We need a new teaching bench for technical colleges and company training centres: a small automated production line on wheels. Students should watch a round workpiece get fed, drilled, fitted with a second piece and sorted as metal, white or black, with a handling unit carrying it between stations. It has to teach compressed air, electric positioning, a variable-speed three-phase drive and sensors, and each station must also work as a lesson of its own. We'd build about 60 a year to order. Colleges have no budget for consumables, so the same workpieces go round again, and one fill should hold at least eight.

It must roll into an ordinary lab: at most 2,200 mm long, 1,300 wide with everything pushed in, 1,550 high, and 220 kg. The work deck belongs between 650 and 850 mm off the floor. The handling unit carries up to 0.5 kg. Labs give us 380 V three-phase with neutral, of which we may use 1.5 kW, and air at 6 bar through a 6 mm hose. Students patch signals with the 4 mm safety leads they already own. The line stays open so a whole group can see, so think about fingers. Electrics follow EN 60204-1, with an emergency stop on both long sides and one where the operator starts the line.

Keep parts and materials under 10,000 dollars a bench, or the colleges will buy a bare robot instead. We have the usual machine shop with saws, mills, lathes and printers, and outside firms for sheet metal, grinding, castings, mouldings, welding, coating and circuit boards, plus all the automation catalogues.

The designer's answer:

**1. What the brief asks of the machine**

The work needs four hand-over places: feeder, drill, assembly and sorter. I choose blanks 30 mm across and 30 high with inserts of 20 mm. An aluminium blank weighs about 40 g, but the handling unit is sized for 0.5 kg, or 4.9 N. On an uneven floor two diagonal castors can carry nearly the whole bench, so 100 kg castors would be good for 200 kg, less than the 220 allowed. The 120 kg ones are good for 240.

**2. A travelling arm, not a fixed one**

The four places spread over 1,290 mm along the bench. A fixed arm in the middle would need at least 645 mm of reach, and the payload alone would load its root with 3.2 N m. An arm that travels on rails reaches only 305 mm, which makes 1.5 N m. It also splits into four simple axes that students can follow. A bought robot would use up much of the cost limit.

All four places have their floor 218 mm over the deck, so one lift height serves them all. The deepest seat is 10 mm, in the drill's clamp. A lift of 25 mm clears it by 15.

**3. Motors only where a move has more than two stops**

This is the main cost decision. Travel and the assembly table get steppers, the belt gets the three-phase drive, and the drill gets a small DC gearmotor. The other moves run between two ends, on 14 air valves.

- **Travel, 1,070 mm.** A rodless air cylinder stops reliably only at its ends. A screw of 5 mm lead would turn at 3,600 rpm for 300 mm/s. A toothed belt on a 16-tooth pulley moves 80 mm a turn, so 225 rpm is enough. About 6 kg (estimate) reaches speed in 0.2 s with 9 N; with 20 N allowed for chain and seals that is 29 N. At its full 2.8 A the 1.9 N m motor would hold 1.9 / 0.0127 = 149 N against a hand in the way, so its driver is set to 2 A: 149 x 2 / 2.8 = 106 N, and I count on 50 N when moving. Two supported 16 mm rails, 90 mm apart, carry the carriage.
- **Lift.** At 6 bar a 32 mm cylinder would push up with 483 N and down with 415 N, over an open gap, so a pressure valve in each port holds it to 1.5 bar: 804 mm² x 0.15 = 121 N up, and 691 mm² x 0.15 = 104 N down, plus the weight. Four 7.95 mm rods in 8 mm bushes guide the platform. A floating joint keeps side load off the piston rod.
- **Swing, 90 degrees.** A rack-and-pinion table gives 1.1 N m. Its bearing takes 2.9 N m of tilt; payload and arm together bring about 2.6 at rest (estimate). That is the tightest margin in the arm.
- **Reach and grip.** A guided cylinder adds 75 mm. The jaws press with 42 N each, so at a friction of 0.15 they hold 2 x 42 x 0.15 = 12.6 N against 4.9.

**4. Stations that use nothing up**

- **Feeder.** The tube and its holder take ten blanks. The pusher is 90 mm long, so at full stroke it still carries the stack. A V block stops the blank at the pick-up place.
- **Drill.** The drill enters the blank's ready-made pocket and stops 2 mm over its floor. Real drilling would eat blanks and make chips.
- **Assembly.** Three nests sit on a 195 mm disc at a radius of 76. The gearhead's 15 arcmin of backlash is 0.33 mm there. The insert has 0.5 mm all round in its pocket, plus 1.5 mm of lead-in, and the pair parts by hand. The press pushes with 121 N, which would tip the disc's single bearing with 9.2 N m, so a fixed anvil stands 0.2 mm under the disc.
- **Sorter.** An inductive and an optical sensor tell metal, white and black apart. An encoder follows each piece to one of three ejectors. The chutes are flat: each new piece pushes the row along, and about eight fit.
- **Belt drive.** Eight 0.5 kg pieces at a friction of 0.4 drag with 16 N, or 0.34 N m at the 43 mm roller. The 25 W gearmotor gives 2.5 N m. It is there for the lesson, not the load.

**5. A bench that lets stations move**

The deck is 13 slotted planks, 1,980 mm long, with slots every 20 mm. A solid plate would fix stations where it was drilled. Each station stands on its own 10 mm plate, whose crosswise slots and the deck's lengthwise ones allow alignment both ways. Legs are 30 mm profile and deck rails 40 mm.

Five PLCs, one for each station and one master, let a class work on a single station. One large PLC would be cheaper to wire but would stop the whole bench for each lesson. Terminals and 4 mm sockets line the right edge.

**6. Mains and stops around students**

Switchgear lies in a drawer under a screwed lid; a cabinet on the deck would cost width and view. The ratings of both supplies and the inverter add up to 156 + 350 + 370 = 876 W. Three stops drop one safety relay, which cuts motors and valve coils and vents the air. The arm's valves keep their state, so it neither swings nor lets go when air returns. While the air is off, though, the jaws would go slack and could drop the work, so a piloted check valve with a hand release, on the deck beside the arm's valves, holds the air in their closing line. Anodised skin insulates, so earth lugs on the profiles sit on toothed washers.

**7. Lines that follow the arm**

A chain carries eight tubes and seven leads along the travel. A 285 mm loop then spans clips that come up to 210 mm apart.

**8. Making, at 60 a year**

No piece repays a mould or die, so shapes are those of saw, mill, lathe and laser.

- Frame, deck and station legs: 6063 profile, sawn square, joined by core screws and slot nuts, anodised.
- Plates, brackets and blocks: 6061, mostly 10 mm thick, milled, with inside corners rounded for the cutter.
- Rollers, hub, disc and nests: 6061, turned.
- Pusher, pins and ejector pads: acetal, turned, kind to the work.
- Magazine tubes: clear acrylic, sawn, so the stock is visible.
- Drawers, housings and screen frame: steel sheet, laser-cut, deburred at the sheet-metal firm because the cut edges are sharp, bent with an inside radius equal to the thickness, powder coated.
- Lift rods: hardened steel, ground.
- Bought: motors, cylinders, valves, rails, bearings, PLCs, sensors, ducts, castors.

**9. Assembly and service**

1. Join the end frames round their panels; add side frames, castors and deck rails.
2. Fit main switch, stops and drawers; lay the planks and screw the long ducts to them.
3. Build each station on its plate. Press the table hub in with the bearing's inner ring backed from below, before the motor goes on.
4. Put the endless conveyor belt on from the side, then the tail roller and its blocks.
5. Build the rail unit. Tighten the lift rods only once they stand in their bushes.
6. Set the rail unit down first, then the other stations, aligned to the gripper. Add terminals and screen, then wire, pipe and close the ducts.

The lift's rear wall comes off with the arm in place. Changing the conveyor belt means lifting the conveyor off its legs.

**10. Check against the brief**

- Subjects: met, with 14 air valves, two positioning steppers, an inverter for the belt and sensors at every station.
- Length: met, 1,989 mm over the end screws, of 2,200 allowed.
- Width: met, 1,149 mm of 1,300 over the stop buttons, drawers shut.
- Height: met, 1,373 mm of 1,550 at the stack light.
- Deck height: met, 750 mm, between 650 and 850.
- Mass: met on estimate, at about 184 kg of 220 before guards and station sockets; weigh the first bench.
- Payload 0.5 kg: to be tested, because of the swing bearing. Its spare 0.3 N m allows 0.3 / 2.6 x 9.81 = 1.1 m/s² as the lift stops at the bottom, or 2.9 mm of braking from 80 mm/s. If the cylinder's cushioning is shorter, the lift must be slowed or the swing unit enlarged. Rod play of 0.05 mm over a 20 mm bush also lets the jaws droop 0.76 mm at full reach.
- Power and supply: met, 876 W of rated output, or about 1.1 kW drawn at an efficiency of 0.8, of 1.5 kW allowed.
- Air: met on pressure, since the actuators are sized at 6 bar and even at 4 the jaws hold 12.6 x 4 / 6 = 8.4 N against 4.9; flow through the 6 mm hose is to be tested.
- Eight workpieces, used again: met, ten blanks and 14 inserts fit.
- Drilling: missed as a real cut; the station only mimes it, to save the blanks. Is that enough for your lessons, or should colleges pay for blanks to drill?
- Sorting: to be tested with real colours.
- Separate lessons: met, each station has its own PLC and valves, though power, air and stops are shared.
- 4 mm leads: partly met. The sockets take them, but carry only the handling unit's signals, the supplies, the bus and the safety status; the other stations' sensors go to their own PLCs. Each station needs its own sockets between sensors and PLC; their room and price are still to be worked out.
- Stops: met, one on each long side and one on the deck rail over the control drawer, where the line is started; they sit 638, 690 and 690 mm over the floor. On the drawer's desk the third would be out of reach with the drawer pushed in.
- EN 60204-1: to be tested. Finger safety: missed so far. The lift still comes down with about 104 + 30 = 134 N, the travel pushes with up to 106 N, and other cylinders with up to 121 N, in the open. Fixed clear guards must cover drill, press and pushers; their openings for arm, work and table are still to be worked out. Guards must also cover the places where the belts run onto rollers and pulleys: the conveyor can draw a finger in with up to 3.3 / 0.0215 = 153 N. Reach and work slide stay in the open and need pressure valves. Their pressures, and the last settings of lift and travel, are to be found by measuring the pinch. The lift's upstroke has its 121 N for a load of about 30 and, with the arm out, 2 x 2.6 / 0.02 x 0.15 = 39 N of friction in the bushes; whether the other 52 N overcome seals and back-pressure is to be tested.
- Cost: not costed, so not shown; the parts list must be priced against the 10,000 dollars before we take orders. Air for two-position moves, two steppers without encoders, stock profile and no tooling serve it.

Weak spots still open: a stepper that loses steps notices only at its home switch, so the PLCs must check the count at every pass there, or the steppers need encoders. Work lands on the conveyor almost wholly beyond the belt's bed, on a free span of 47 mm, and that run is the slack one, so belt tension matters, and the bed must be lengthened toward the head roller.

The guards, the pressure valves for reach and work slide, the station sockets and the longer belt bed are not yet in the model that follows. No bench should leave us until they are.

design.py (build123d, millimetres) builds the pieces and their assembly, and ends with product, the parts list, where each made piece names the folder of its shop programs. Its other words: bodies: what moves as one, the first standing still; joins: how the copies of a body hold; joints: a tree, each at 0 in the pose drawn; stops: copies that meet at the end of a range; couples: gears, screws, belts and cables; cables: drawn only; order: each copy with the way it comes from, and how far; show: about six seconds of the product at work; beside: lies by the product; slings: cloth or cord fast to two bodies; yearly: how many are made in a year; spec: the ratings, loads, sizes and flows of such a product; drives: what moves each axis; tools: tool points with their payload. Part 1 of 6:

FILE: design.py
import math
from functools import cache

from build123d import *

# Heights are over the deck's top face, x = 0 is the deck's middle and y = 0 its sorting end.

# ---------------------------------------------------------------- Sizes
DECK_HEIGHT, DECK_LENGTH, PLANKS, PLANK_WIDTH, PLANK_THICK = 750, 1980, 13, 80, 20
DECK_HALF = PLANKS * PLANK_WIDTH / 2
PLANK_SLOTS, PLANK_SLOT_DEPTH, PLANK_CORE_DROP = (-30, -10, 10, 30), 6, 12
TRIM_SCREWS = (-450, -210, 30, 210, 450)
# T-slot series: opening, lip, width under the lips, depth, width of the floor, core hole
SERIES = {20: (6.2, 1.6, 11, 6, 5.6, 4.2), 30: (8.2, 2.1, 16.6, 8, 11.2, 5), 40: (8.2, 4, 20, 12, 12, 5)}
SLOT_NUTS = {20: (10, 5.8, 3.1, 1, 1.3), 30: (16, 7.8, 4.2, 1.8, 1.6), 40: (19, 7.8, 5, 2.5, 2.2)}  # length, width, height, bevel, rib
T, SHEET, THIN, STOUT, HEAVY, STRIP, BOARD = 10, 1.52, 1.21, 1.9, 3.04, 4.76, 8  # aluminium plate; steel sheets; nut strip; black panel
LEG_X, LEG_YS, FRAME_TOP, FRAME_BOTTOM = 465, (135, 990, 1845), -60, -620
DECK_RAIL_Z, DECK_CROSS_YS = FRAME_TOP + 20, (660, 1320)
RAIL_ZS = (-605, -195, -80)  # cross rails of the end frames
PANEL_BITE = 2 * SERIES[30][3] - 0.4
BAY = LEG_YS[1] - LEG_YS[0] - 30
CROSS_RAIL = 2 * LEG_X - 30
CASTOR_PLATE, CASTOR_PLATE_THICK, CASTOR_WHEEL, CASTOR_TRAIL = 85, 15, 80, 28
CASTOR_HEIGHT = DECK_HEIGHT + FRAME_BOTTOM - CASTOR_PLATE_THICK
SLIDE_LENGTH, SLIDE_THICK, DRAWER_TRAVEL, SLIDE_HOLES = 450, 12.5, 340, (55, 395)
TRAY_DEPTH, TRAY_WIDTH, TRAY_HEIGHT, TRAY_FLOOR, DRAWER_FACE = 480, BAY - 2 * SLIDE_THICK, 110, -287, 500
FRONT_WIDTH, FRONT_HEIGHT, FRONT_DEPTH, HANDLE_SPAN = 820, 138, 18, 96
GLAND_YS, GLAND_Z = (130,), 70  # in the back of the control tray
DESK, DESK_AT, MASTER_AT = (130, 330, 85), (-280, 60), (-265, -245)  # button desk and master PLC, from the front of the far drawer's floor
PATCH_Y, PATCH_CLIP_X, PATCH_TURN_X = 1060, -200, 385  # the patch leads' loop: its plane, its clip on that floor, and where it turns with the drawer out
BOXES = {"Stop box": (68, 68, 53, (0,)), "Main switch": (76, 100, 62, (-20, 20))}  # across, along, deep, and the glands in the back
BOX_LUG, BOX_GLAND = 20, (-19, 9)  # from a box's middle to its fixing lugs; to its glands, and the depth of their threads
RIGHT_STOP_Y, DESK_STOP_Y, LEFT_STOP_Z = 300, 1385, -112  # the desk's stop sits over the control drawer, in reach with the drawer in or out
# P-clips by bundle: screw, width, band, from the bundle to the screw, grams
P_CLIPS = {6: (4, 10, 1.2, 11, 0.65), 12: (4, 10, 1.2, 14, 0.95), 16: (4, 12, 1.4, 16, 1.6), 20: (5, 12, 1.4, 18, 1.9)}
BUNDLE_CLIP_XS, DESK_CLIP_XS, STOP_CLIP_XS, HOSE_CLIP_YS, WASHER, LUG = (-100, 230), (-140, -100), (0, 300), (220, 480, 880), 1, 0.8
DECK_HOLE_X, DECK_HOLE_YS, DECK_HOLE_D = 346, (560, 590), 18  # the power drawer's cables come up inside the right duct

WORK_Z, HANDOVER_X, BLANK_D, BLANK_H, INSERT_D, INSERT_H, POCKET_DEPTH = 218, -67, 30, 30, 20, 20, 18
FEED_Y, DRILL_Y, TABLE_Y, BELT_Y = 1640, 1310, 795, 350
STATION_PLATES = {  # x and y from and to, x of the holding screws
    "Sorter plate": ((-282, 329), (25, 405), (-250, 290)), "Assembly plate": ((-403, -30), (495, 945), (-350, -90)),
    "Drill plate": ((-403, -45), (1015, 1450), (-350, -90)), "Feeder plate": ((-403, -25), (1500, 1910), (-350, -90)), "Rail plate": ((140, 330), (450, 1930), (170, 310))}
DUCTS = {"Long duct": (35, 30, 1980), "Right duct": (35, 30, 1980), "Cross duct": (35, 30, 802),
         "Side duct": (25, 25, 375), "Sorter duct": (25, 25, 520), "Station duct": (25, 25, 325)}  # width, height, length
CROSS_DUCT_YS, DUCT_OPEN_SIDE, JUNCTION = (430, 1950), {"Long duct": -1, "Right duct": 1}, (35, 24)  # a long duct's wall is cut out so wide and high at each cross duct
DUCT_WALL, DUCT_PITCH, DUCT_SLOT, DUCT_SLOT_Z = 1.5, 12.5, (6.5, 13), 12
LEFT_DUCT_X, RIGHT_DUCT_X, STATION_DUCT_X, SORTER_DUCT_X = -490, 350, -390, -204

RAIL_X, RAIL_GAUGE, RAIL_Y, RAIL_SCREW_YS = 238, 90, (530, 1770), range(600, 1700, 150)
TRAVEL, LIFT, SWING, REACH = (-1040, 30), 25, 90, 75
LIMIT_LEAD, FLAG = 8, (20, 36, 18)  # the limit switches trip so far before the buffers; width, drop and foot of their flag
GRIPPERS = {"Gripper": (28, 42, 65, 19.5, 9), "Clamp gripper": (24, 32, 52, 15.5, 5)}  # sizes 20 and 16: thickness, width and length; from the middle to an open jaw's face, and its stroke
JAW_LENGTH, JAW_SPARE = 15, 1  # the jaws meet the work with stroke to spare, so they squeeze it with the piston's whole force
CARRIAGE, CARRIAGE_Z, BLOCK_PITCH, FLAG_Y = 136, 55, 90, 45
IDLER_Y, MOTOR_Y, PULLEY_TEETH, BELT_PITCH, TOOTHED_BELT = 510, 1850, 16, 5, (15, 1.7, 2.1)  # HTD 5M belt to ISO 13050: width, back, tooth
PULLEY_D, PULLEY_FLANGE, PULLEY_FACE = 24.32, 28, 17
CLAMP_TEETH, IDLER_SCREWS, IDLER_PLAY, TENSION_Y = 6, (13, -36), 3, 450  # belt teeth in each clamp; the idler slides 3 each way
PULLEY_Z = CARRIAGE_Z - TOOTHED_BELT[1] - PULLEY_D / 2
STEPPER, STEPPER_HOLES, STEPPER_PILOT, STEPPER_SHAFTS = (56.4, 76), 47.14, 38.1, {"Travel": 36, "Table": 26}  # NEMA 23
GEARED, GEARED_HOLES, GEARED_PILOT = (42, 50, 56), 50, 35  # NEMA 17 with its gearhead: square, gearhead and motor lengths; bolt circle
LIFT_BOX, WALL_HEIGHT, PLATFORM_Z = 110, 94.5, 160
LIFT_BODY, LIFT_SQUARE, LIFT_HOLES, G_EIGHTH = 69, 47, 32.5, (9.73, 0.907)  # ISO 21287, bore 32, with G1/8 ports
GUIDE_PLATE_THICK, GUIDE_ROD_D, GUIDE_ROD_LENGTH, GUIDE_ROD_HALF = 16, 8, 75, 33  # inside the lift box
GUIDE_BUSH, GUIDE_PLAY = (12, 20), 0.05  # ISO 2795 bush, outside and length; the rods are ground so much under its bore
ROD_SEAT, LIFT_HATCH = (8.5, 3), (48, 72)  # the platform's wide, flat seats for the rods; the rear wall's opening for the cylinder's valves and switches
FLOAT_NECK, FLOAT_PLAY, FLOAT_RECESS, FLOAT_WASHER = 12, (1, 0.1), (18, 6.2), (8.4, 16, 1.6)  # the piston rod's floating joint, with its play across and along
LIFT_VALVE = 44  # length of the pressure valve in each port of the lift
DOWEL, RAIL_DOWEL_YS = (4, 10, 4), (600, 1150, 1700)  # diameter, length, and what stands out
FLOAT_TOP, SPACER_FOOT, SPACER_BORE = T - FLOAT_RECESS[1] + FLOAT_PLAY[1], CARRIAGE_Z + T + LIFT_BODY + 7 - PLATFORM_Z, 8.5  # the rod spacer's ends, from the platform's underside
SPACER = [(FLOAT_NECK - 0.6, FLOAT_TOP), (FLOAT_NECK, FLOAT_TOP - 0.3), (FLOAT_NECK, 0), (16, 0), (16, SPACER_FOOT + 0.3), (15.4, SPACER_FOOT)]
SWING_BODY, SWING_HEIGHT, ARM_PLATE_THICK = (50, 92, 34), 47, 6
ABSORBER = (28, 40.5, 8)  # the swing unit's shock absorbers: from the axis, height, diameter
GUIDED = (64, 33, 33, 7)  # guided cylinder: width, thickness, length without stroke, gap to the front plate
ARM_NOSE = 57  # from the swing axis to the front of the arm's cylinder
ARM_Z = PLATFORM_Z + T + SWING_HEIGHT + ARM_PLATE_THICK + GUIDED[1] / 2
ADAPTER_LENGTH, ADAPTER_SCREWS, FINGER_THICK = 28, (6.5, 27), 8.5
CLAMP_Z = WORK_Z - JAW_LENGTH - GRIPPERS["Clamp gripper"][2] - ADAPTER_LENGTH
GRIPPER_PORTS, LIFT_PORTS, SWING_PORTS = (9, 30), (9, LIFT_BODY - 9), ((20, 10), (36, 24))
GRIP_RADIUS = RAIL_X - HANDOVER_X - REACH
FINGER_NOTCH = GRIP_RADIUS - ARM_NOSE - GUIDED[3] - T - ADAPTER_LENGTH - GRIPPERS["Gripper"][2]
CHAIN_X, CHAIN_SECTION, CHAIN_Y, CHAIN_RADIUS = 90, (38, 20), (700, 1750), 62
CHAIN_TABS, CHAIN_LINK, CHAIN_SCREW = (22, 25), 20, 14  # lengths of the fixed and the moving end link's tab; pitch; from the middle to the moving tab's screws
CHAIN_ARM, CHAIN_MOUTH = (24, 12), FEED_Y + LIFT_BOX / 2 + 38  # the chain arm's width and height; where the lines leave the chain
LOOP_POST, CLIP_POST = (36, 118), 15  # where the clip of the arm's loop stands on the lift's rear wall, and the length of its post on the arm

PEN_DEAD, PEN_TIP, PEN_THREAD, ROD_NUT = 45, 23, 10, 2.5  # round cylinder: body without stroke, shoulder to rod end, thread in the pad, lock nut
PEN_NOSE, NOSE_NUT, NOSE_RECESS = 10, (14, 3), (21, 6)  # its M10 x 1 nose; the nut's hexagon and height; the bracket's recess for the nut and its socket spanner
STROKES = {"Feed": 85, "Escapement": 30, "Press": 60, "Ejector": 75, "Slide": 100, "Drill": 40, "Arm": REACH}
PADS = {"Feed pusher": (28, 90), "Gate pin": (10, 50), "Holder pin": (10, 34), "Punch": (19, 50), "Ejector pad": (14, 18)}  # diameter, length
HOLDER_BITE = 2  # stroke that the holder pin has left when it meets an insert
ESCAPEMENT_X = PEN_THREAD - PEN_TIP - INSERT_D / 2 + HOLDER_BITE - STROKES["Escapement"] - PADS["Holder pin"][1]  # from the insert magazine's axis

FEED_X, FEED_TOP, FEED_LEGS = -148, ((-270, -32), 100), ((-212, -123), (-40, 40))
FEED_HOLDER, FEED_TUBE, FEED_CAP = (56, 72, 42, 24), (36, 31, 246), 48  # holder: side, height, collar and its height; tube: outside, bore, length
INSERT_HOLDER, INSERT_TUBE, INSERT_CAP = (44, 74, 34, 20), (26, 21, 240), 40
TUBE_SOCKET, CAP_HEIGHT, CAP_SOCKET = 16, 20, 14
FEED_STOP, FEED_STOP_PLAY = (23, 40, 5), 0.2  # V block that ends the fed blank's slide: length, width, height
CELL_PLATE, CELL_Z = (110, 24, 8), 236
DRILL_COLUMN_HEIGHT, DRILL_HEAD_Z, SPINDLE_OFFSET = 470, 378, 57
TABLE_TOP, TABLE_THICK, TABLE_Z, DISC_D, DISC_Z, NEST_R, NEST = (240, 240), 12, 186, 195, 203, 76, (38, 14, 5)
SEAT_FIT = 0.01  # interference on the outer rings of the ball bearings
TABLE_SEAT = 32 - SEAT_FIT
TABLE_HOME, HOME_RECESS = (26, -72), (30, 8)  # where the home switch looks up at the disc, and the recess under which it drops out
HUB_SPIGOT, DISC_SEAT, SIGHT_D, NEST_SCREW = (20, 4), (20.03, 5), 8, 9  # the hub centres the disc
HUB_FACE, HUB_FLANGE, HUB_ACCESS = DISC_Z - TABLE_Z, (62, 6), 7.2  # the hub's flange: its height, diameter and thickness, and the holes that pass the motor's screws
CELL_POST = 8
POST_OFFSET, NEST_ANGLES = 108, (0, 120, 240)  # hand-over, press, magazine
TABLE_X, TABLE_MIDDLE, POST_X = HANDOVER_X - NEST_R, -155, -225
MAGAZINE_Z, GATE_Z, HOLDER_Z, PRESS_Z, LIGHT_AT = 254, 285, 317, 362, (-248, 866)
LIGHT_D, LIGHT_BASE, LIGHT_LENS, LIGHT_RING = 50, 46, 54, 10

CHUTE_XS, CHUTE_WIDTH, CHUTE_WALL, CHUTE_Y, CHUTE_Z, CHUTE_FLOOR = (-92, -2, 88), 60, 8, 40, (205, 226), 217.5
CONVEYOR_X, CONVEYOR_HALF, CONVEYOR_Z, BLOCK_Z = (-104, 225), 43, 205, (175, 215)
TAIL_X, HEAD_X, ROLLER_D, ROLLER_FACE, BELT_WIDTH, BELT_THICK = -132, 272, 43, 62, 60, 1.5
BELT_LENGTH, BELT_SHIFT = 940, 24  # 0.3 % short of its way round the rollers; drawn so far toward the head, it slips over the head block
ROLLER_Z = WORK_Z - BELT_THICK - ROLLER_D / 2
GEARMOTOR, GEAR_OFFSET, GEAR_HOLES, STAND_Y = (80, 42.5, 85), 15, 33.2, 247  # 80 frame: square, gearhead and motor lengths; its shaft lies 15 off centre, its holes on a 94 circle
RIB_HEIGHT, ENTRY_SEAT, ENTRY_LEAD = 116, BLANK_D + 2, 2
FLAT, ROLLER_FLAT = 4, (-69, -55)  # height over the axis of the flats under the drive coupling's screws, and where the roller's lies
EJECTOR_Z, BRIDGE_X, BRIDGE_Z, STANDOFF = 229, 166, 255, (55, 24.5)  # standoff: length, and its distance from the shaft
STRIP_X, STRIP_Y, STRIP_Z, SOCKET_XS, SOCKET_PITCH, SOCKET_WAYS = (380, 498), (575, 1545), 45, (451, 478), 21, 22
SOCKET_HOLE, SOCKET_SCREW_HOLE = 13, 3.6  # ISO 273 fine round the sockets' collars, and coarse for each row's M3 screws
TERMINAL_X, TERMINAL_PITCH, GROMMET_X = 408, 10, 432
SCREEN_YS, SCREEN_PIVOT, SCREEN_TILT, SCREEN_FRAME = (205, 432), (440, 158), 50, (-85, 95)
SCREEN_MIDDLE, SCREEN_BACK, SCREEN_FLANGE, SCREEN_CLAMP = sum(SCREEN_FRAME) / 2, (136, 190), 24, (60, 21)  # clamps: from the middle, and behind the frame
SCREEN_PLUG = (-45, 34, 36, -50)  # for 24 V and RS-485: its place on the back, length, width, and where it ends
PLC_SIZE, VALVE_PITCH, VALVE_PORTS, VALVE_TOP, SIGNAL_BOARD = (110, 100, 81), 19, (-9, 7), 60, (122, 46)
SIGNAL_CHANNELS, CHANNEL_PITCH, SIGNAL_PITCH, SIGNAL_ROW = 6, 17, 5.08, 17  # inputs, each with three clamps; their pitch, that of the clamps, and their distance from the board's middle
VALVE_BODY = (-20, 18)
GRIP_CHECK_AT = (30, 690)  # the check valve in the gripper's lines
RELAY, RELAY_AT = (16, 70, 55), (-345, 1118)  # switches the drill motor
DRIVERS = {"Travel driver": (48, 118, 98), "Table driver": (44, 80, 75)}

# The power drawer's inside, from the front of its floor
PILLAR, PILLAR_XS, PILLAR_YS, LID_LIP = 110, (-298, -68), (-375, 375), 12
UNIT_ROW, DIN_RAIL, DIN_SCREW, RAIL_UNIT = -110, (35, 7.5, 200), 75, (80, 44, 45)  # top-hat rail EN 60715; length and shoulder of the units on it, width of their noses
MODULES = {  # what, size, grams, finish, place
    "Control supply": ("enclosed power supply 24 V 156 W, 6.5 A, single-phase input, short-circuit proof, covered terminals", (97, 159, 30), 480, "aluminium", (-335, 150)),
    "Motor supply": ("enclosed power supply 48 V 350 W, 7.3 A, single-phase input, short-circuit proof, covered terminals", (115, 215, 30), 760, "aluminium", (-362, -200)),
    "Inverter": ("frequency inverter 380 V 0.37 kW, 1.3 A, IP20", (140, 90, 100), 1000, "dark grey plastic", (UNIT_ROW, -290))}
FUSES = {"Logic fuse": 2, "Sensor fuse": 1, "Valve fuse": 2, "Drill fuse": 0.8, "Relay fuse": 1}  # amperes
LOW_RAIL_Y, LOW_UNITS = -60, {  # what, width, height, grams, finish
    "Mains terminals": ("row of DIN rail terminals 2.5 mm2, four for the mains and eight for earth, with end clamp", 62, 50, 140, "#9ab82a plastic"),
    "Contactor": ("four-pole contactor 9 A for DIN rail, coil 24 V, with mirror contact", 45, 86, 320, "dark grey plastic"),
    "Safety relay": ("two-channel safety relay 24 V for DIN rail, monitored manual reset, 3 NO + 1 NC, 6 A", 45, 95, 200, "yellow plastic"),
    "Control terminals": ("row of DIN rail terminals 2.5 mm2, eight ways, with end clamp", 46, 50, 80, "grey plastic")}
HIGH_RAIL_Y, HIGH_UNITS = 190, {  # their noses fill a window in the lid
    **{name: (f"fuse holder for DIN rail, with slow fuse 5 x 20, {amps} A", 17.5, 60, 40, "white plastic") for name, amps in FUSES.items()},
    "Breaker": ("four-pole breaker with leakage trip for DIN rail, 380 V 6 A 30 mA", 72, 60, 380, "white plastic")}
RAIL_UNITS = {**LOW_UNITS, **HIGH_UNITS}
GLAND_PITCH, POWER_GLANDS = 45, ("belt motor", "belt signals", "travel 48 V", "table 48 V", "mains", "deck earth", "frame earth", "dump valve",
                                 "right stop", "status", "24 V", "drill", "desk stop", "reset", "left stop")

# ---------------------------------------------------------------- Modelling aids
X, Y, Z = Vector(1, 0, 0), Vector(0, 1, 0), Vector(0, 0, 1)
CUT = Mode.SUBTRACT
PITCH = {2.5: 0.45, 3: 0.5, 4: 0.7, 5: 0.8, 6: 1, 8: 1.25}
CLEARANCE = {2.5: 2.9, 3: 3.4, 4: 4.5, 5: 5.5, 6: 6.6, 8: 9}
COUNTERBORE = {2.5: 5, 3: 6.5, 4: 8, 5: 9.5, 6: 11, 8: 14}
SCREW_KINDS = {"cap": ("Cap screw", "ISO4762"), "button": ("Button screw", "ISO7380"), "flat": ("Countersunk screw", "ISO10642"), "set": ("Set screw", "ISO4026")}
PIECES, PLACES, HOLES, BODIES, JOINS, STEPS = {}, {}, {}, {}, [], [[]]


def ends(size):
    """From and to of a size that is given as such, or as a width about the middle."""
    return size if isinstance(size, tuple) else (-size / 2, size / 2)


def block(x, y, z, mode=Mode.ADD, r=0, about=Axis.Z):
    """A box; each size is a width about the origin or (from, to). r rounds the edges along about."""
    (x0, x1), (y0, y1), (z0, z1) = (sorted(ends(s)) for s in (x, y, z))
    solid = Solid.make_box(x1 - x0, y1 - y0, z1 - z0, Plane((x0, y0, z0)))
    add(solid.fillet(r, solid.edges().filter_by(about)) if r else solid, mode=mode)


def barrel(d, start, way, length, mode=Mode.ADD):
    """A cylinder from each point of start along way."""
    add([Solid.make_cylinder(d / 2, length, Plane(Vector(p), z_dir=way)) for p in (start if isinstance(start, list) else [start])], mode=mode)


def prism(sketch, plane, amount, mode=Mode.ADD):
    """A sketch laid on a plane and extruded along its normal."""
    add([Solid.extrude(plane * face, plane.z_dir * amount) for face in sketch.faces()], mode=mode)


def outline(points, radii=None):
    """A polygon, with the radii of its round corners by their numbers."""
    with BuildSketch() as shape:
        Polygon(*points, align=None)
        for k, r in (radii or {}).items():
            fillet(shape.vertices().sort_by_distance((*points[k], 0))[0], r)
    return shape.sketch


def lathed(profile):
    """The solid of revolution about Z through (diameter, z) from one end to the other."""
    points = [(0, 0, profile[0][1]), *((d / 2, 0, z) for d, z in profile if d), (0, 0, profile[-1][1])]
    return Solid.revolve(Face(Wire.make_polygon(points)), 360, Axis.Z)


def chamfered(d, top, bottom=0, c=0.3):
    """The profile of a plain round piece with broken edges."""
    return [(d - 2 * c, top), (d, top - c), (d, bottom + c), (d - 2 * c, bottom)]


def folded(points, t):
    """The section of a bent sheet: its inside radius is t, and the metal lies left of the line through the points."""
    ways = [(Vector(b) - Vector(a)).normalized() for a, b in zip(points, points[1:])]
    pairs = list(zip([ways[0], *ways], [*ways, ways[-1]]))
    other = [tuple(Vector(p) + Z.cross(u + v) * (t / (1 + u.dot(v))))[:2] for p, (u, v) in zip(points, pairs)]
    left = {k: u.cross(v).Z > 0 for k, (u, v) in enumerate(pairs) if 0 < k < len(points) - 1}
    return outline([*points, *other[::-1]], {**{k: t * (1 + on) for k, on in left.items()}, **{2 * len(points) - 1 - k: t * (2 - on) for k, on in left.items()}})


def grid(xs, ys, zs):
    """Every point with these coordinates; a single number stands for a list of one."""
    xs, ys, zs = (v if isinstance(v, (list, tuple, range)) else [v] for v in (xs, ys, zs))
    return [Vector(x, y, z) for x in xs for y in ys for z in zs]


def bolt_circle(d, count, first):
    return [X.rotate(Axis.Z, first + 360 * k / count) * d / 2 for k in range(count)]


def both(middle, half):
    return (middle - half, middle + half)


def screw_holes(piece):
    """Cuts the holes that the piece's screws ask for: clearance, counterbored, countersunk and tapped."""
    drills = []
    for h in HOLES.get(piece, []):
        d, depth, core = h["d"], h["depth"], round(h["d"] - h.get("pitch", 0), 1)
        profile = [(h["bore"], -h["sunk"]), (h["bore"], 0), (d, 0)] if "bore" in h else [(h["cone"], 0), (d, (h["cone"] - d) / 2)] if "cone" in h else [(d, 0)]
        profile += [(d, h["thread"]), (core, h["thread"]), (core, depth), (0, depth + 0.3 * core)] if h.get("thread", depth) < depth else [(d, depth)]
        drills.append(lathed(profile).moved(Location(Plane(h["at"], z_dir=h["way"]))))
    if drills:
        add(drills, mode=CUT)


# ---------------------------------------------------------------- Parts list, places and fastenings
def made(name, material="aluminium 6061-T6", finish="aluminium", **more):
    PIECES[name] = {"folder": name.lower().replace(" ", "_"), "material": material, "finish": finish, **more}


def bought(name, what, finish, grams, material="aluminium", threads=(), **more):
    PIECES[name] = {"bought": what, "material": material, "finish": finish, "grams": grams, "threads": list(threads), **more}


def thread(d, pitch, start, end, male=False):
    return {"male": male, "d": d, "pitch": pitch, "from": list(start), "to": list(end)}


def at(x, y=0, z=0, up=Z, right=None):
    """A place: the piece's Z points along up, and its X along right."""
    right = right if right is not None else Y if abs(Vector(up).X) > 0.01 else X
    return Location(Plane(Vector(x, y, z) if isinstance(x, (int, float)) else Vector(x), right, up))


def point(place, *p):
    return (place * Pos(*p)).position


def heading(place, way):
    return point(place, way) - place.position


def place_of(copy):
    piece, _, k = copy.rpartition("-")
    return PLACES[piece][int(k) - 1]


def copy_of(piece, place, body=None):
    PLACES.setdefault(piece, []).append(place)
    copy = f"{piece}-{len(PLACES[piece])}"
    if body:
        BODIES.setdefault(body, []).append(copy)
    return copy


def body_of(copy):
    return next((body for body, copies in BODIES.items() if copy in copies), None)


def step(copies, way=Z, travel=60, **how):
    STEPS[-1].append({"put": copies, **({"from": [round(v, 4) + 0.0 for v in way], "travel": travel} if not how else how)})


def path(moves):
    return {"path": [[round(v, 3) + 0.0 for v in move] for move in moves]} if moves else {}


def put(piece, place, way=Z, travel=60, body=None, **how):
    """Adds a copy (or one for each of a list of places) as the next step of the assembly, coming from way."""
    copies = [copy_of(piece, p, body) for p in (place if isinstance(place, list) else [place])]
    step(copies, way, travel, **how)
    return copies if isinstance(place, list) else copies[0]


def put_unit(parts, way=Z, travel=60, join=None):
    """Adds the parts (piece, place, body) of one bought unit in one step; join: how its last part sits on its first."""
    copies = [copy_of(*part) for part in parts]
    step(copies, way, travel)
    if join:
        JOINS.append([copies[-1], copies[0], join])
    return copies


def begin():
    """What follows is built aside, until finish() sets it in its place."""
    STEPS.append([])


def finish(name, way=Z, travel=300, moves=()):
    steps = STEPS.pop()
    STEPS[-1].append({"group": name, "steps": steps})
    step(["@" + name], way, travel, **path(moves))


def hole(copy, start, way, d, depth, **more):
    """Enters a hole in the table of the copy's piece, in that piece's own coordinates."""
    piece, back = copy.rpartition("-")[0], place_of(copy).inverse()
    p, w = point(back, start), heading(back, way)
    entry = {"at": tuple(round(v, 3) + 0.0 for v in p), "way": tuple(round(v, 5) + 0.0 for v in w), "d": d, "depth": round(depth, 3), **more}
    from_behind = dict(entry, at=tuple(round(v, 3) + 0.0 for v in p + w * depth), way=tuple(round(-v, 5) + 0.0 for v in w))
    if entry not in HOLES.setdefault(piece, []) and from_behind not in HOLES[piece]:
        HOLES[piece].append(entry)
        if "pitch" in more:
            PIECES[piece].setdefault("threads", []).append(thread(d, more["pitch"], entry["at"], [round(v, 3) for v in p + w * more["thread"]]))


def tapped(copy, start, way, d, length, wall=None):
    """A thread for a screw that enters by length; it goes right through where the wall is given."""
    full = wall or round(length + 1.5 * PITCH[d] + 0.1, 1)
    hole(copy, start, way, d, wall or full + 1.5 * PITCH[d] + 0.1, pitch=PITCH[d], thread=full)


def screws(kind, d, length, heads, way, through, into=None, sunk=0, wall=None, body=None, via=(), clearance=None):
    """Screws with their heads at these points, driven along way through [(copy, thickness), ...] into the copy that is tapped for them.
    The heads lie sunk so deep under the points; into may be a list, with one copy for each screw. via: the further moves of their way out of a narrow place.
    clearance: their holes, if not of the medium series."""
    name, standard = SCREW_KINDS[kind]
    piece = f"{name} M{d}x{length}"
    PIECES[piece] = {"bought": f"{standard} M{d}x{length}", "finish": "zinc steel"}
    heads = [p + way * sunk for p in heads]
    for k, head in enumerate(heads):
        run = -sunk
        for n, (copy, thickness) in enumerate(through):
            seat = {} if n else {"bore": COUNTERBORE[d], "sunk": sunk} if sunk else {"cone": round(2.24 * d + 0.05, 1)} if kind == "flat" else {}
            hole(copy[k] if isinstance(copy, list) else copy, head + way * max(run, 0), way, clearance or CLEARANCE[d], thickness + min(run, 0), **seat)
            run += thickness
        if into:
            tapped(into[k] if isinstance(into, list) else into, head + way * run, way, d, length - run, wall)
    first = through[0][0] if through else into
    travel = length + sunk + 6
    return put(piece, [at(p, up=-way) for p in heads], -way, travel, body or body_of(first[0] if isinstance(first, list) else first), **path(via and [-way * travel, *via]))


def slot_nuts(d, seats, way, along, series, before):
    """Hammer nuts, dropped into the slot under each seat and turned, before the piece that covers them goes on."""
    nut, (_, _, high, _, rib) = f"Slot nut {series} M{d}", SLOT_NUTS[series]
    bought(nut, f"hammer nut for profile {series}, slot {SERIES[series][0]:.0f}, M{d}, steel", "zinc steel", {20: 1.2, 30: 3.6, 40: 5.4}[series], "mild steel", [thread(d, PITCH[d], (0, 0, rib), (0, 0, -high))])
    first = next((k for k, s in enumerate(STEPS[-1]) if repr(before) in repr(s)), len(STEPS[-1]))
    for seat in (p + way * SERIES[series][1] for p in seats):
        STEPS[-1].insert(first, {"put": [copy_of(nut, at(seat, up=-way, right=along))], "turn": {"at": world(seat), "axis": list(-way), "angle": 90}, "from": list(-way), "travel": 12})


def slot_screws(kind, d, length, heads, way, through, along, series=20, sunk=0, via=()):
    slot_nuts(d, [p + way * sum(t for _, t in through) for p in heads], way, along, series, through[-1][0])
    return screws(kind, d, length, heads, way, through, sunk=sunk, via=via)


def bolts(kind, d, length, heads, way, through, sunk=0, via=()):
    """Screws with nuts; via: the nuts' way out of a narrow place."""
    PIECES[f"Nut M{d}"] = {"bought": f"ISO4032 M{d}"}
    screws(kind, d, length, heads, way, through, sunk=sunk)
    put(f"Nut M{d}", [at(p + way * sum(t for _, t in through), up=way) for p in heads], way, 14, body_of(through[0][0]), **path(via))


def set_screw(d, length, tip, way, wall, into):
    """A set screw whose tip bears at this point, through a wall that thick."""
    PIECES[f"Set screw M{d}x{length}"] = {"bought": f"ISO4026 M{d}x{length}"}
    hole(into, tip - way * wall, way, d, wall + 0.8, pitch=PITCH[d], thread=wall + 0.8)
    return put(f"Set screw M{d}x{length}", at(tip - way * length, up=-way, right=Z.cross(way) if abs(way.Z) < 0.5 else X), -way, wall + 4, body_of(into))


def dowels(points, plate, body=None):
    """Dowel pins, pressed into reamed holes of a plate, that stand out of its top face at these points."""
    d, length, proud = DOWEL
    for p in points:
        hole(plate, p, -Z, d - SEAT_FIT, T, ream=True)
    JOINS.extend([pin, plate, "press"] for pin in put("Dowel", [at(p - Z * (length - proud)) for p in points], Z, 20, body))


def earth_lug(name, seat, up, right, body=None):
    """A ring terminal for one wire; gives what its screw passes through."""
    lug = put("Earth lug", at(seat, up=up, right=right), up, 20, body)
    PORTS[name] = [point(place_of(lug), x, 0, 2.7) for x in (45, 14)]
    return lug, LUG


def profile_earth(name, seat, up, right, along, series, length):
    """A lug over a profile's slot, on a toothed washer that bites through the anodised skin."""
    washer = put("Toothed washer", at(seat, up=up), up, 20)
    slot_screws("button", 4, length, [seat + up * (WASHER + LUG)], -up, [earth_lug(name, seat + up * WASHER, up, right), (washer, WASHER)], along, series)


def sheet_earth(name, seat, up, right, sheet, thick):
    """A lug on a bare spot of a sheet, with a toothed washer under its nut."""
    lug = earth_lug(name, seat, up, right, body_of(sheet))
    washer = put("Toothed washer", at(seat - up * thick, up=-up), -up, 20, body_of(sheet))
    bolts("button", 4, 8, [seat + up * LUG], -up, [lug, (sheet, thick), (washer, WASHER)])


def p_clip(size, seat, up, side, body=None):
    """A clip with its eye on the seat and its bundle to that side; gives its screw's head, what that passes through, and the bundle's middle."""
    _, _, band, reach, _ = P_CLIPS[size]
    clip = put(f"P-clip {size}", at(seat + side * reach, up=up, right=-side), up, 30, body)
    return seat + up * 2 * band, (clip, 2 * band), seat + side * reach + up * (size / 2 + band)


def slot_clip(size, seat, side, along, series=40, up=-Z):
    """A clip over a profile's slot; gives the bundle's middle."""
    head, clip, middle = p_clip(size, seat, up, side)
    slot_screws("button", P_CLIPS[size][0], 12 if series == 40 else 8, [head], -up, [clip], along, series)
    return middle


def post_clip(size, piece, length, foot, up, side, host):
    """A clip on a standoff that is screwed into the host; gives the bundle's middle."""
    tapped(host, foot, -up, 4, 6)
    post = put(piece, at(foot, up=up), up, 20, body_of(host))
    head, clip, middle = p_clip(size, foot + up * length, up, side, body_of(host))
    screws("button", 4, 10, [head], -up, [clip], post)
    return middle


def wall_box(name, parts, place, series):
    """A switch in its own box, screwed by two lugs to a slot of the frame; its cables enter from behind."""
    _, along, _, glands = BOXES[parts[0]]
    out = heading(place, Z)
    begin()
    unit = put_unit([(part, place) for part in parts], out)
    entries = [point(place, BOX_GLAND[0], y, 0) for y in glands]
    for p in entries:
        hole(unit[0], p, out, 16, BOX_GLAND[1], pitch=1.5, thread=BOX_GLAND[1])
    put("Cable gland", [at(p, up=-out) for p in entries], -out, 20)
    finish(name, out, 100)
    slot_screws("cap", 4, 14 if series == 40 else 10, [point(place, BOX_LUG, y, 4) for y in both(0, along / 2 + 8)], -out, [(unit[0], 4)], heading(place, Y), series)
    PORTS[name] = [[p - out * 58, p + out * BOX_GLAND[1]] for p in entries]


def world(p):
    return [round(v, 3) + 0.0 for v in Vector(p) + Z * DECK_HEIGHT]


JOINTS, STOPS, DRIVES, COUPLES, PORTS, RUNS, ISLANDS = [], [], [], [], {}, {}, {}


def joint(name, kind, on, where, axis, span=None, by=None, rated=0, peak=0, speed=0, stops=None, **more):
    """A joint, and the body of the same name that it moves."""
    JOINTS.append({"name": name, "type": kind, "on": on, "moves": name, "at": world(where), "axis": [round(v, 4) + 0.0 for v in axis], **({"range": list(span)} if span else {}), **more})
    if by:
        DRIVES.append({"joint": name, "by": by, "rated": rated, "peak": peak, "speed": speed})
    if span and kind == "slide" and (stops or by):
        STOPS.extend({"joint": name, "at": end, "between": pair} for end, pair in zip(span, stops or [by, by]))


def throttles(name, place, ports, way, outlet, body=None):
    """An exhaust throttle in each port of an actuator; their tube mouths are kept under its name."""
    seats = [at(point(place, p), up=heading(place, way), right=outlet) for p in ports]
    put("Throttle", seats, heading(place, way), 12, body)
    PORTS[name] = [(body or "frame", point(s, 17, 0, 9), outlet) for s in seats]


def pen_cylinder(name, size, pad, shoulder, way, ports, outlet, bracket, out=0, speed=100):
    """A round cylinder with its locked pad, its throttles, and a reed switch at each end; an ejector has one, at its nose.
    It is turned in the bracket's plain hole until its ports stand right, and then clamped by its nose nut."""
    stroke, place = STROKES[size], at(shoulder, up=way, right=ports.cross(way))
    bands = [place] if size == "Ejector" else [place, place * Pos(0, 0, 6 - stroke) * Rot(0, 0, -90)]
    web = T - NOSE_RECESS[1]
    hole(bracket, shoulder + way * web, -way, PEN_NOSE + 0.2, web, bore=NOSE_RECESS[0], sunk=NOSE_RECESS[1])
    unit = put_unit([(f"{size} cylinder", place), (f"{size} rod", place * Pos(0, 0, out), name), *((f"{size} switch", p) for p in bands)], -way, PEN_TIP + out + 10)
    put("Nose nut", place * Pos(0, 0, web), way, PEN_TIP + out + 10)
    for band, p in zip(unit[2:], bands):
        JOINS.append([band, unit[0], "clamp"])
        screws("cap", 3, 8, [point(p, -4, 12.5, -27)], heading(p, X), [(band, 4.5)], band, wall=3.5)
    put("Rod nut", place * Pos(0, 0, out + PEN_TIP - PEN_THREAD - ROD_NUT), way, 16, name)
    put(pad, place * Pos(0, 0, out + PEN_TIP - PEN_THREAD), way, 14, name)
    throttles(name, place, [(0, 9.25, z) for z in (-6, 6 - PEN_DEAD - stroke)], Y, outlet)
    joint(name, "slide", "frame", shoulder, way, (-out, stroke - out), unit[:2], 100, 120, speed)
    PORTS[name + " switches"] = [[point(p, 0, -12, z) for z in (-38, -60)] for p in bands]


def guided_cylinder(name, size, place, seat, on=None, out=0, outlet=X, speed=100):
    """A guided cylinder, screwed flat on its seat; its Z is the stroke and its Y points away from the seat."""
    _, thick, dead, _ = GUIDED
    length, up = dead + STROKES[size], heading(place, Y)
    unit = put_unit([(f"{size} cylinder", place, on), (f"{size} rods", place * Pos(0, 0, out), name)], up)
    screws("cap", 4, 30, [point(place, x, thick / 2, z) for x in (-13, 13) for z in (-22, 22 - length)], -up, [(unit[0], thick)], seat, sunk=9, wall=ARM_PLATE_THICK if size == "Arm" else None)
    throttles(name, place, [(0, thick / 2, z) for z in (-8, 8 - length)], Y, outlet, on)
    joint(name, "slide", on or "frame", place.position, heading(place, Z), (-out, STROKES[size] - out), unit, 100, 120, speed)
    return unit[1]


def gripper(name, kind, place, on, finger, carrier, outlet, drive):
    """An air gripper on its adapter, with a finger on each jaw. The place is the adapter's back: Z forward, jaws along Y. drive: rated and peak force, speed."""
    _, width, length, half, stroke = GRIPPERS[kind]
    forward, body = heading(place, Z), place * Pos(0, 0, ADAPTER_LENGTH)
    begin()
    adapter = put("Gripper adapter", place, forward, body=on)
    jaws = [body, body * Rot(0, 0, 180)]
    unit = put_unit([(kind, body, on), *((f"{kind} jaw", p, f"{name} {k + 1}") for k, p in enumerate(jaws))], forward)
    screws("cap", 4, 16, [point(place, 0, y, 0) for y in (-7, 7)], forward, [(adapter, ADAPTER_LENGTH)], unit[0], sunk=19)
    finish(name, forward, 40)
    screws("cap", 4, 14, [point(place, p) for p in grid(*(both(0, s) for s in ADAPTER_SCREWS), 8)], -forward, [(adapter, 8)], carrier)
    for k, p in enumerate(jaws):
        side = heading(p, Y)
        tip = put(finger, p * Pos(0, half, length), side, 20, f"{name} {k + 1}")
        screws("cap", 3, 10, [point(p, 0, half + FINGER_THICK, length + z) for z in (4.5, 11.5)], -side, [(tip, FINGER_THICK)], unit[k + 1], sunk=3, wall=5)
        joint(f"{name} {k + 1}", "slide", on, point(p, 0, 0, length), -side, (0, stroke), [unit[0], unit[k + 1]], *drive)
    throttles(name, body, [(0, width / 2, z) for z in GRIPPER_PORTS], Y, outlet, on)


def bearing(size, place, body, way):
    return put_unit([(f"Bearing {size} outer ring", place, body[0]), (f"Bearing {size} inner ring", place, body[1])], way, 30)


def duct(kind, start, way, plate=None):
    """A wiring duct from its start along X or Y, screwed to a station plate or to the deck. Its cover goes on when the wiring is done."""
    length = DUCTS[kind][2]
    copy = put(kind, at(start, right=way))
    runs = (62, length / 2, length - 62) if kind in DUCT_OPEN_SIDE else (40.5, length - 61.5)
    heads = [start + way * s + Z * DUCT_WALL for s in runs]
    if plate:
        screws("button", 4, 8, heads, -Z, [(copy, DUCT_WALL)], plate, wall=T)
    else:
        slot_screws("button", 4, 6, heads, -Z, [(copy, DUCT_WALL)], Y)
    RUNS[copy] = (kind, start, way)
    return copy


def cover_of(kind):
    return ("Long duct" if kind in DUCT_OPEN_SIDE else kind) + " cover"


def from_below(points, plate, into, d=5, length=20, thick=T):
    """Countersunk screws up through a plate."""
    screws("flat", d, length, [p - Z * thick for p in points], Z, [(plate, thick)], into)


def standing(piece, points, plate):
    """Lengths of profile that stand on a plate, screwed into their cores from below."""
    copies = put(piece, [at(p) for p in points])
    from_below(points, plate, copies)
    return copies


def station(name):
    """Starts a station on its plate."""
    begin()
    (x0, x1), (y0, y1), _ = STATION_PLATES[name]
    return put(name, at((x0 + x1) / 2, (y0 + y1) / 2, 0))


def plate_screws(name):
    _, (y0, y1), xs = STATION_PLATES[name]
    if name == "Sorter plate":  # the far right screw stands clear of the conveyor's head
        return [*grid(xs, y0 + 26, T), *grid((xs[0], xs[1] + 20), y1 - 13, T)]
    return grid(xs, (y0 + 13, y1 - 13), T)


def set_down(name):
    finish(name.lower().replace("plate", "station"), Z, 700)
    slot_screws("button", 4, 14, plate_screws(name), -Z, [(name + "-1", T)], Y)


def controller(x, y, z, plate, body=None):
    copy = put("PLC", at(x, y, z), body=body)
    heads = [Vector(x + s * (PLC_SIZE[0] / 2 - 6), y + s * (PLC_SIZE[1] / 2 - 6), z + 6) for s in (-1, 1)]
    if body:
        return bolts("cap", 4, 12, heads, -Z, [(copy, 6), (plate, THIN)])
    screws("cap", 4, 14, heads, -Z, [(copy, 6)], plate, wall=T)
    ISLANDS[plate + " PLC"] = Vector(x, y, z)


def valves(name, count, x, y, plate=None, two_coils=False):
    """A manifold of 5/2 valves, its coils toward -X. At their other ends the valves have a spring under a cap, or a second coil."""
    place = at(x, y, T if plate else 0)
    other_end = place * Pos(sum(VALVE_BODY), 0, 0) * Rot(0, 0, 180)
    unit = put_unit([(f"Valves {count}", place), (f"Valve coils {count}", place), (f"Valve coils {count}", other_end) if two_coils else (f"Valve caps {count}", place)])
    heads = [point(place, 0, s * (count * VALVE_PITCH / 2 + 7), 20) for s in (-1, 1)]
    if plate:
        screws("cap", 4, 20, heads, -Z, [(unit[0], 20)], plate, sunk=8, wall=T)
    else:
        slot_screws("cap", 4, 16, heads, -Z, [(unit[0], 20)], Y, sunk=8)
    ISLANDS[name], ISLANDS[name + " return"] = (count, place), (count, other_end)
    return unit[0]


def proximity(piece, place, plate, thick=T):
    copy = put(piece, place)
    screws("cap", 3, 16, [point(place, x, 0, 16) for x in (-9, 1)], -Z, [(copy, 16)], plate, sunk=6, wall=thick)
    return copy


def photocell(name, place, onto, sight, kind="Photocell"):
    """A photocell with its face at the place; it looks along Z, through a hole of that length in what carries it. On sheet its screws take nuts."""
    way = heading(place, Z)
    copy = put(kind, place, -way, 20)
    hole(onto, place.position, way, 4, sight)
    heads = [point(place, x, 0, -12) for x in (8, 22)]
    if sight == SHEET:
        bolts("cap", 3, 16, heads, way, [(copy, 12), (onto, SHEET)])
    else:
        screws("cap", 3, 16, heads, way, [(copy, 12)], onto, wall=sight if sight < T else None)
    PORTS[name] = place


def signal_board(x, y, plate, side):
    corners = grid(both(x, SIGNAL_BOARD[0] / 2 - 4.5), both(y, SIGNAL_BOARD[1] / 2 - 4.5), T)
    spacers = put("Board spacer", [at(p) for p in corners])
    board = put("Signal board", at(x, y, T + 6, right=X * side))
    screws("cap", 3, 14, [p + Z * 7.6 for p in corners], -Z, [(board, 1.6), (spacers, 6)], plate, wall=T)
    ISLANDS[plate + " board"] = Vector(x, y, T + 7.6)


def magazine(kind, foot, holder, tube):
    """The tube and cap on a holder that stands at foot."""
    _, height, collar, rise = holder
    seat = foot + Z * (height + rise - TUBE_SOCKET)
    copy = put(f"{kind} tube", at(seat), travel=30)
    set_screw(3, 3, seat + Z * 8 + Y * (tube[0] / 2), -Y, (collar - tube[0]) / 2, f"{kind} holder-1")
    JOINS.append([put(f"{kind} cap", at(seat + Z * (tube[2] - CAP_SOCKET)), travel=30), copy, "rests"])


def stack(name, pieces, foot, height):
    """Loose workpieces, one on another; they are lifted out as one."""
    copies = [put(piece, at(foot + Z * height * k), travel=400, body=name) for k, piece in enumerate(pieces)]
    JOINS.extend([b, a, "rests"] for a, b in zip(copies, copies[1:]))
    joint(name, "slide", "frame", foot, Z, (0, 400), loose=True)
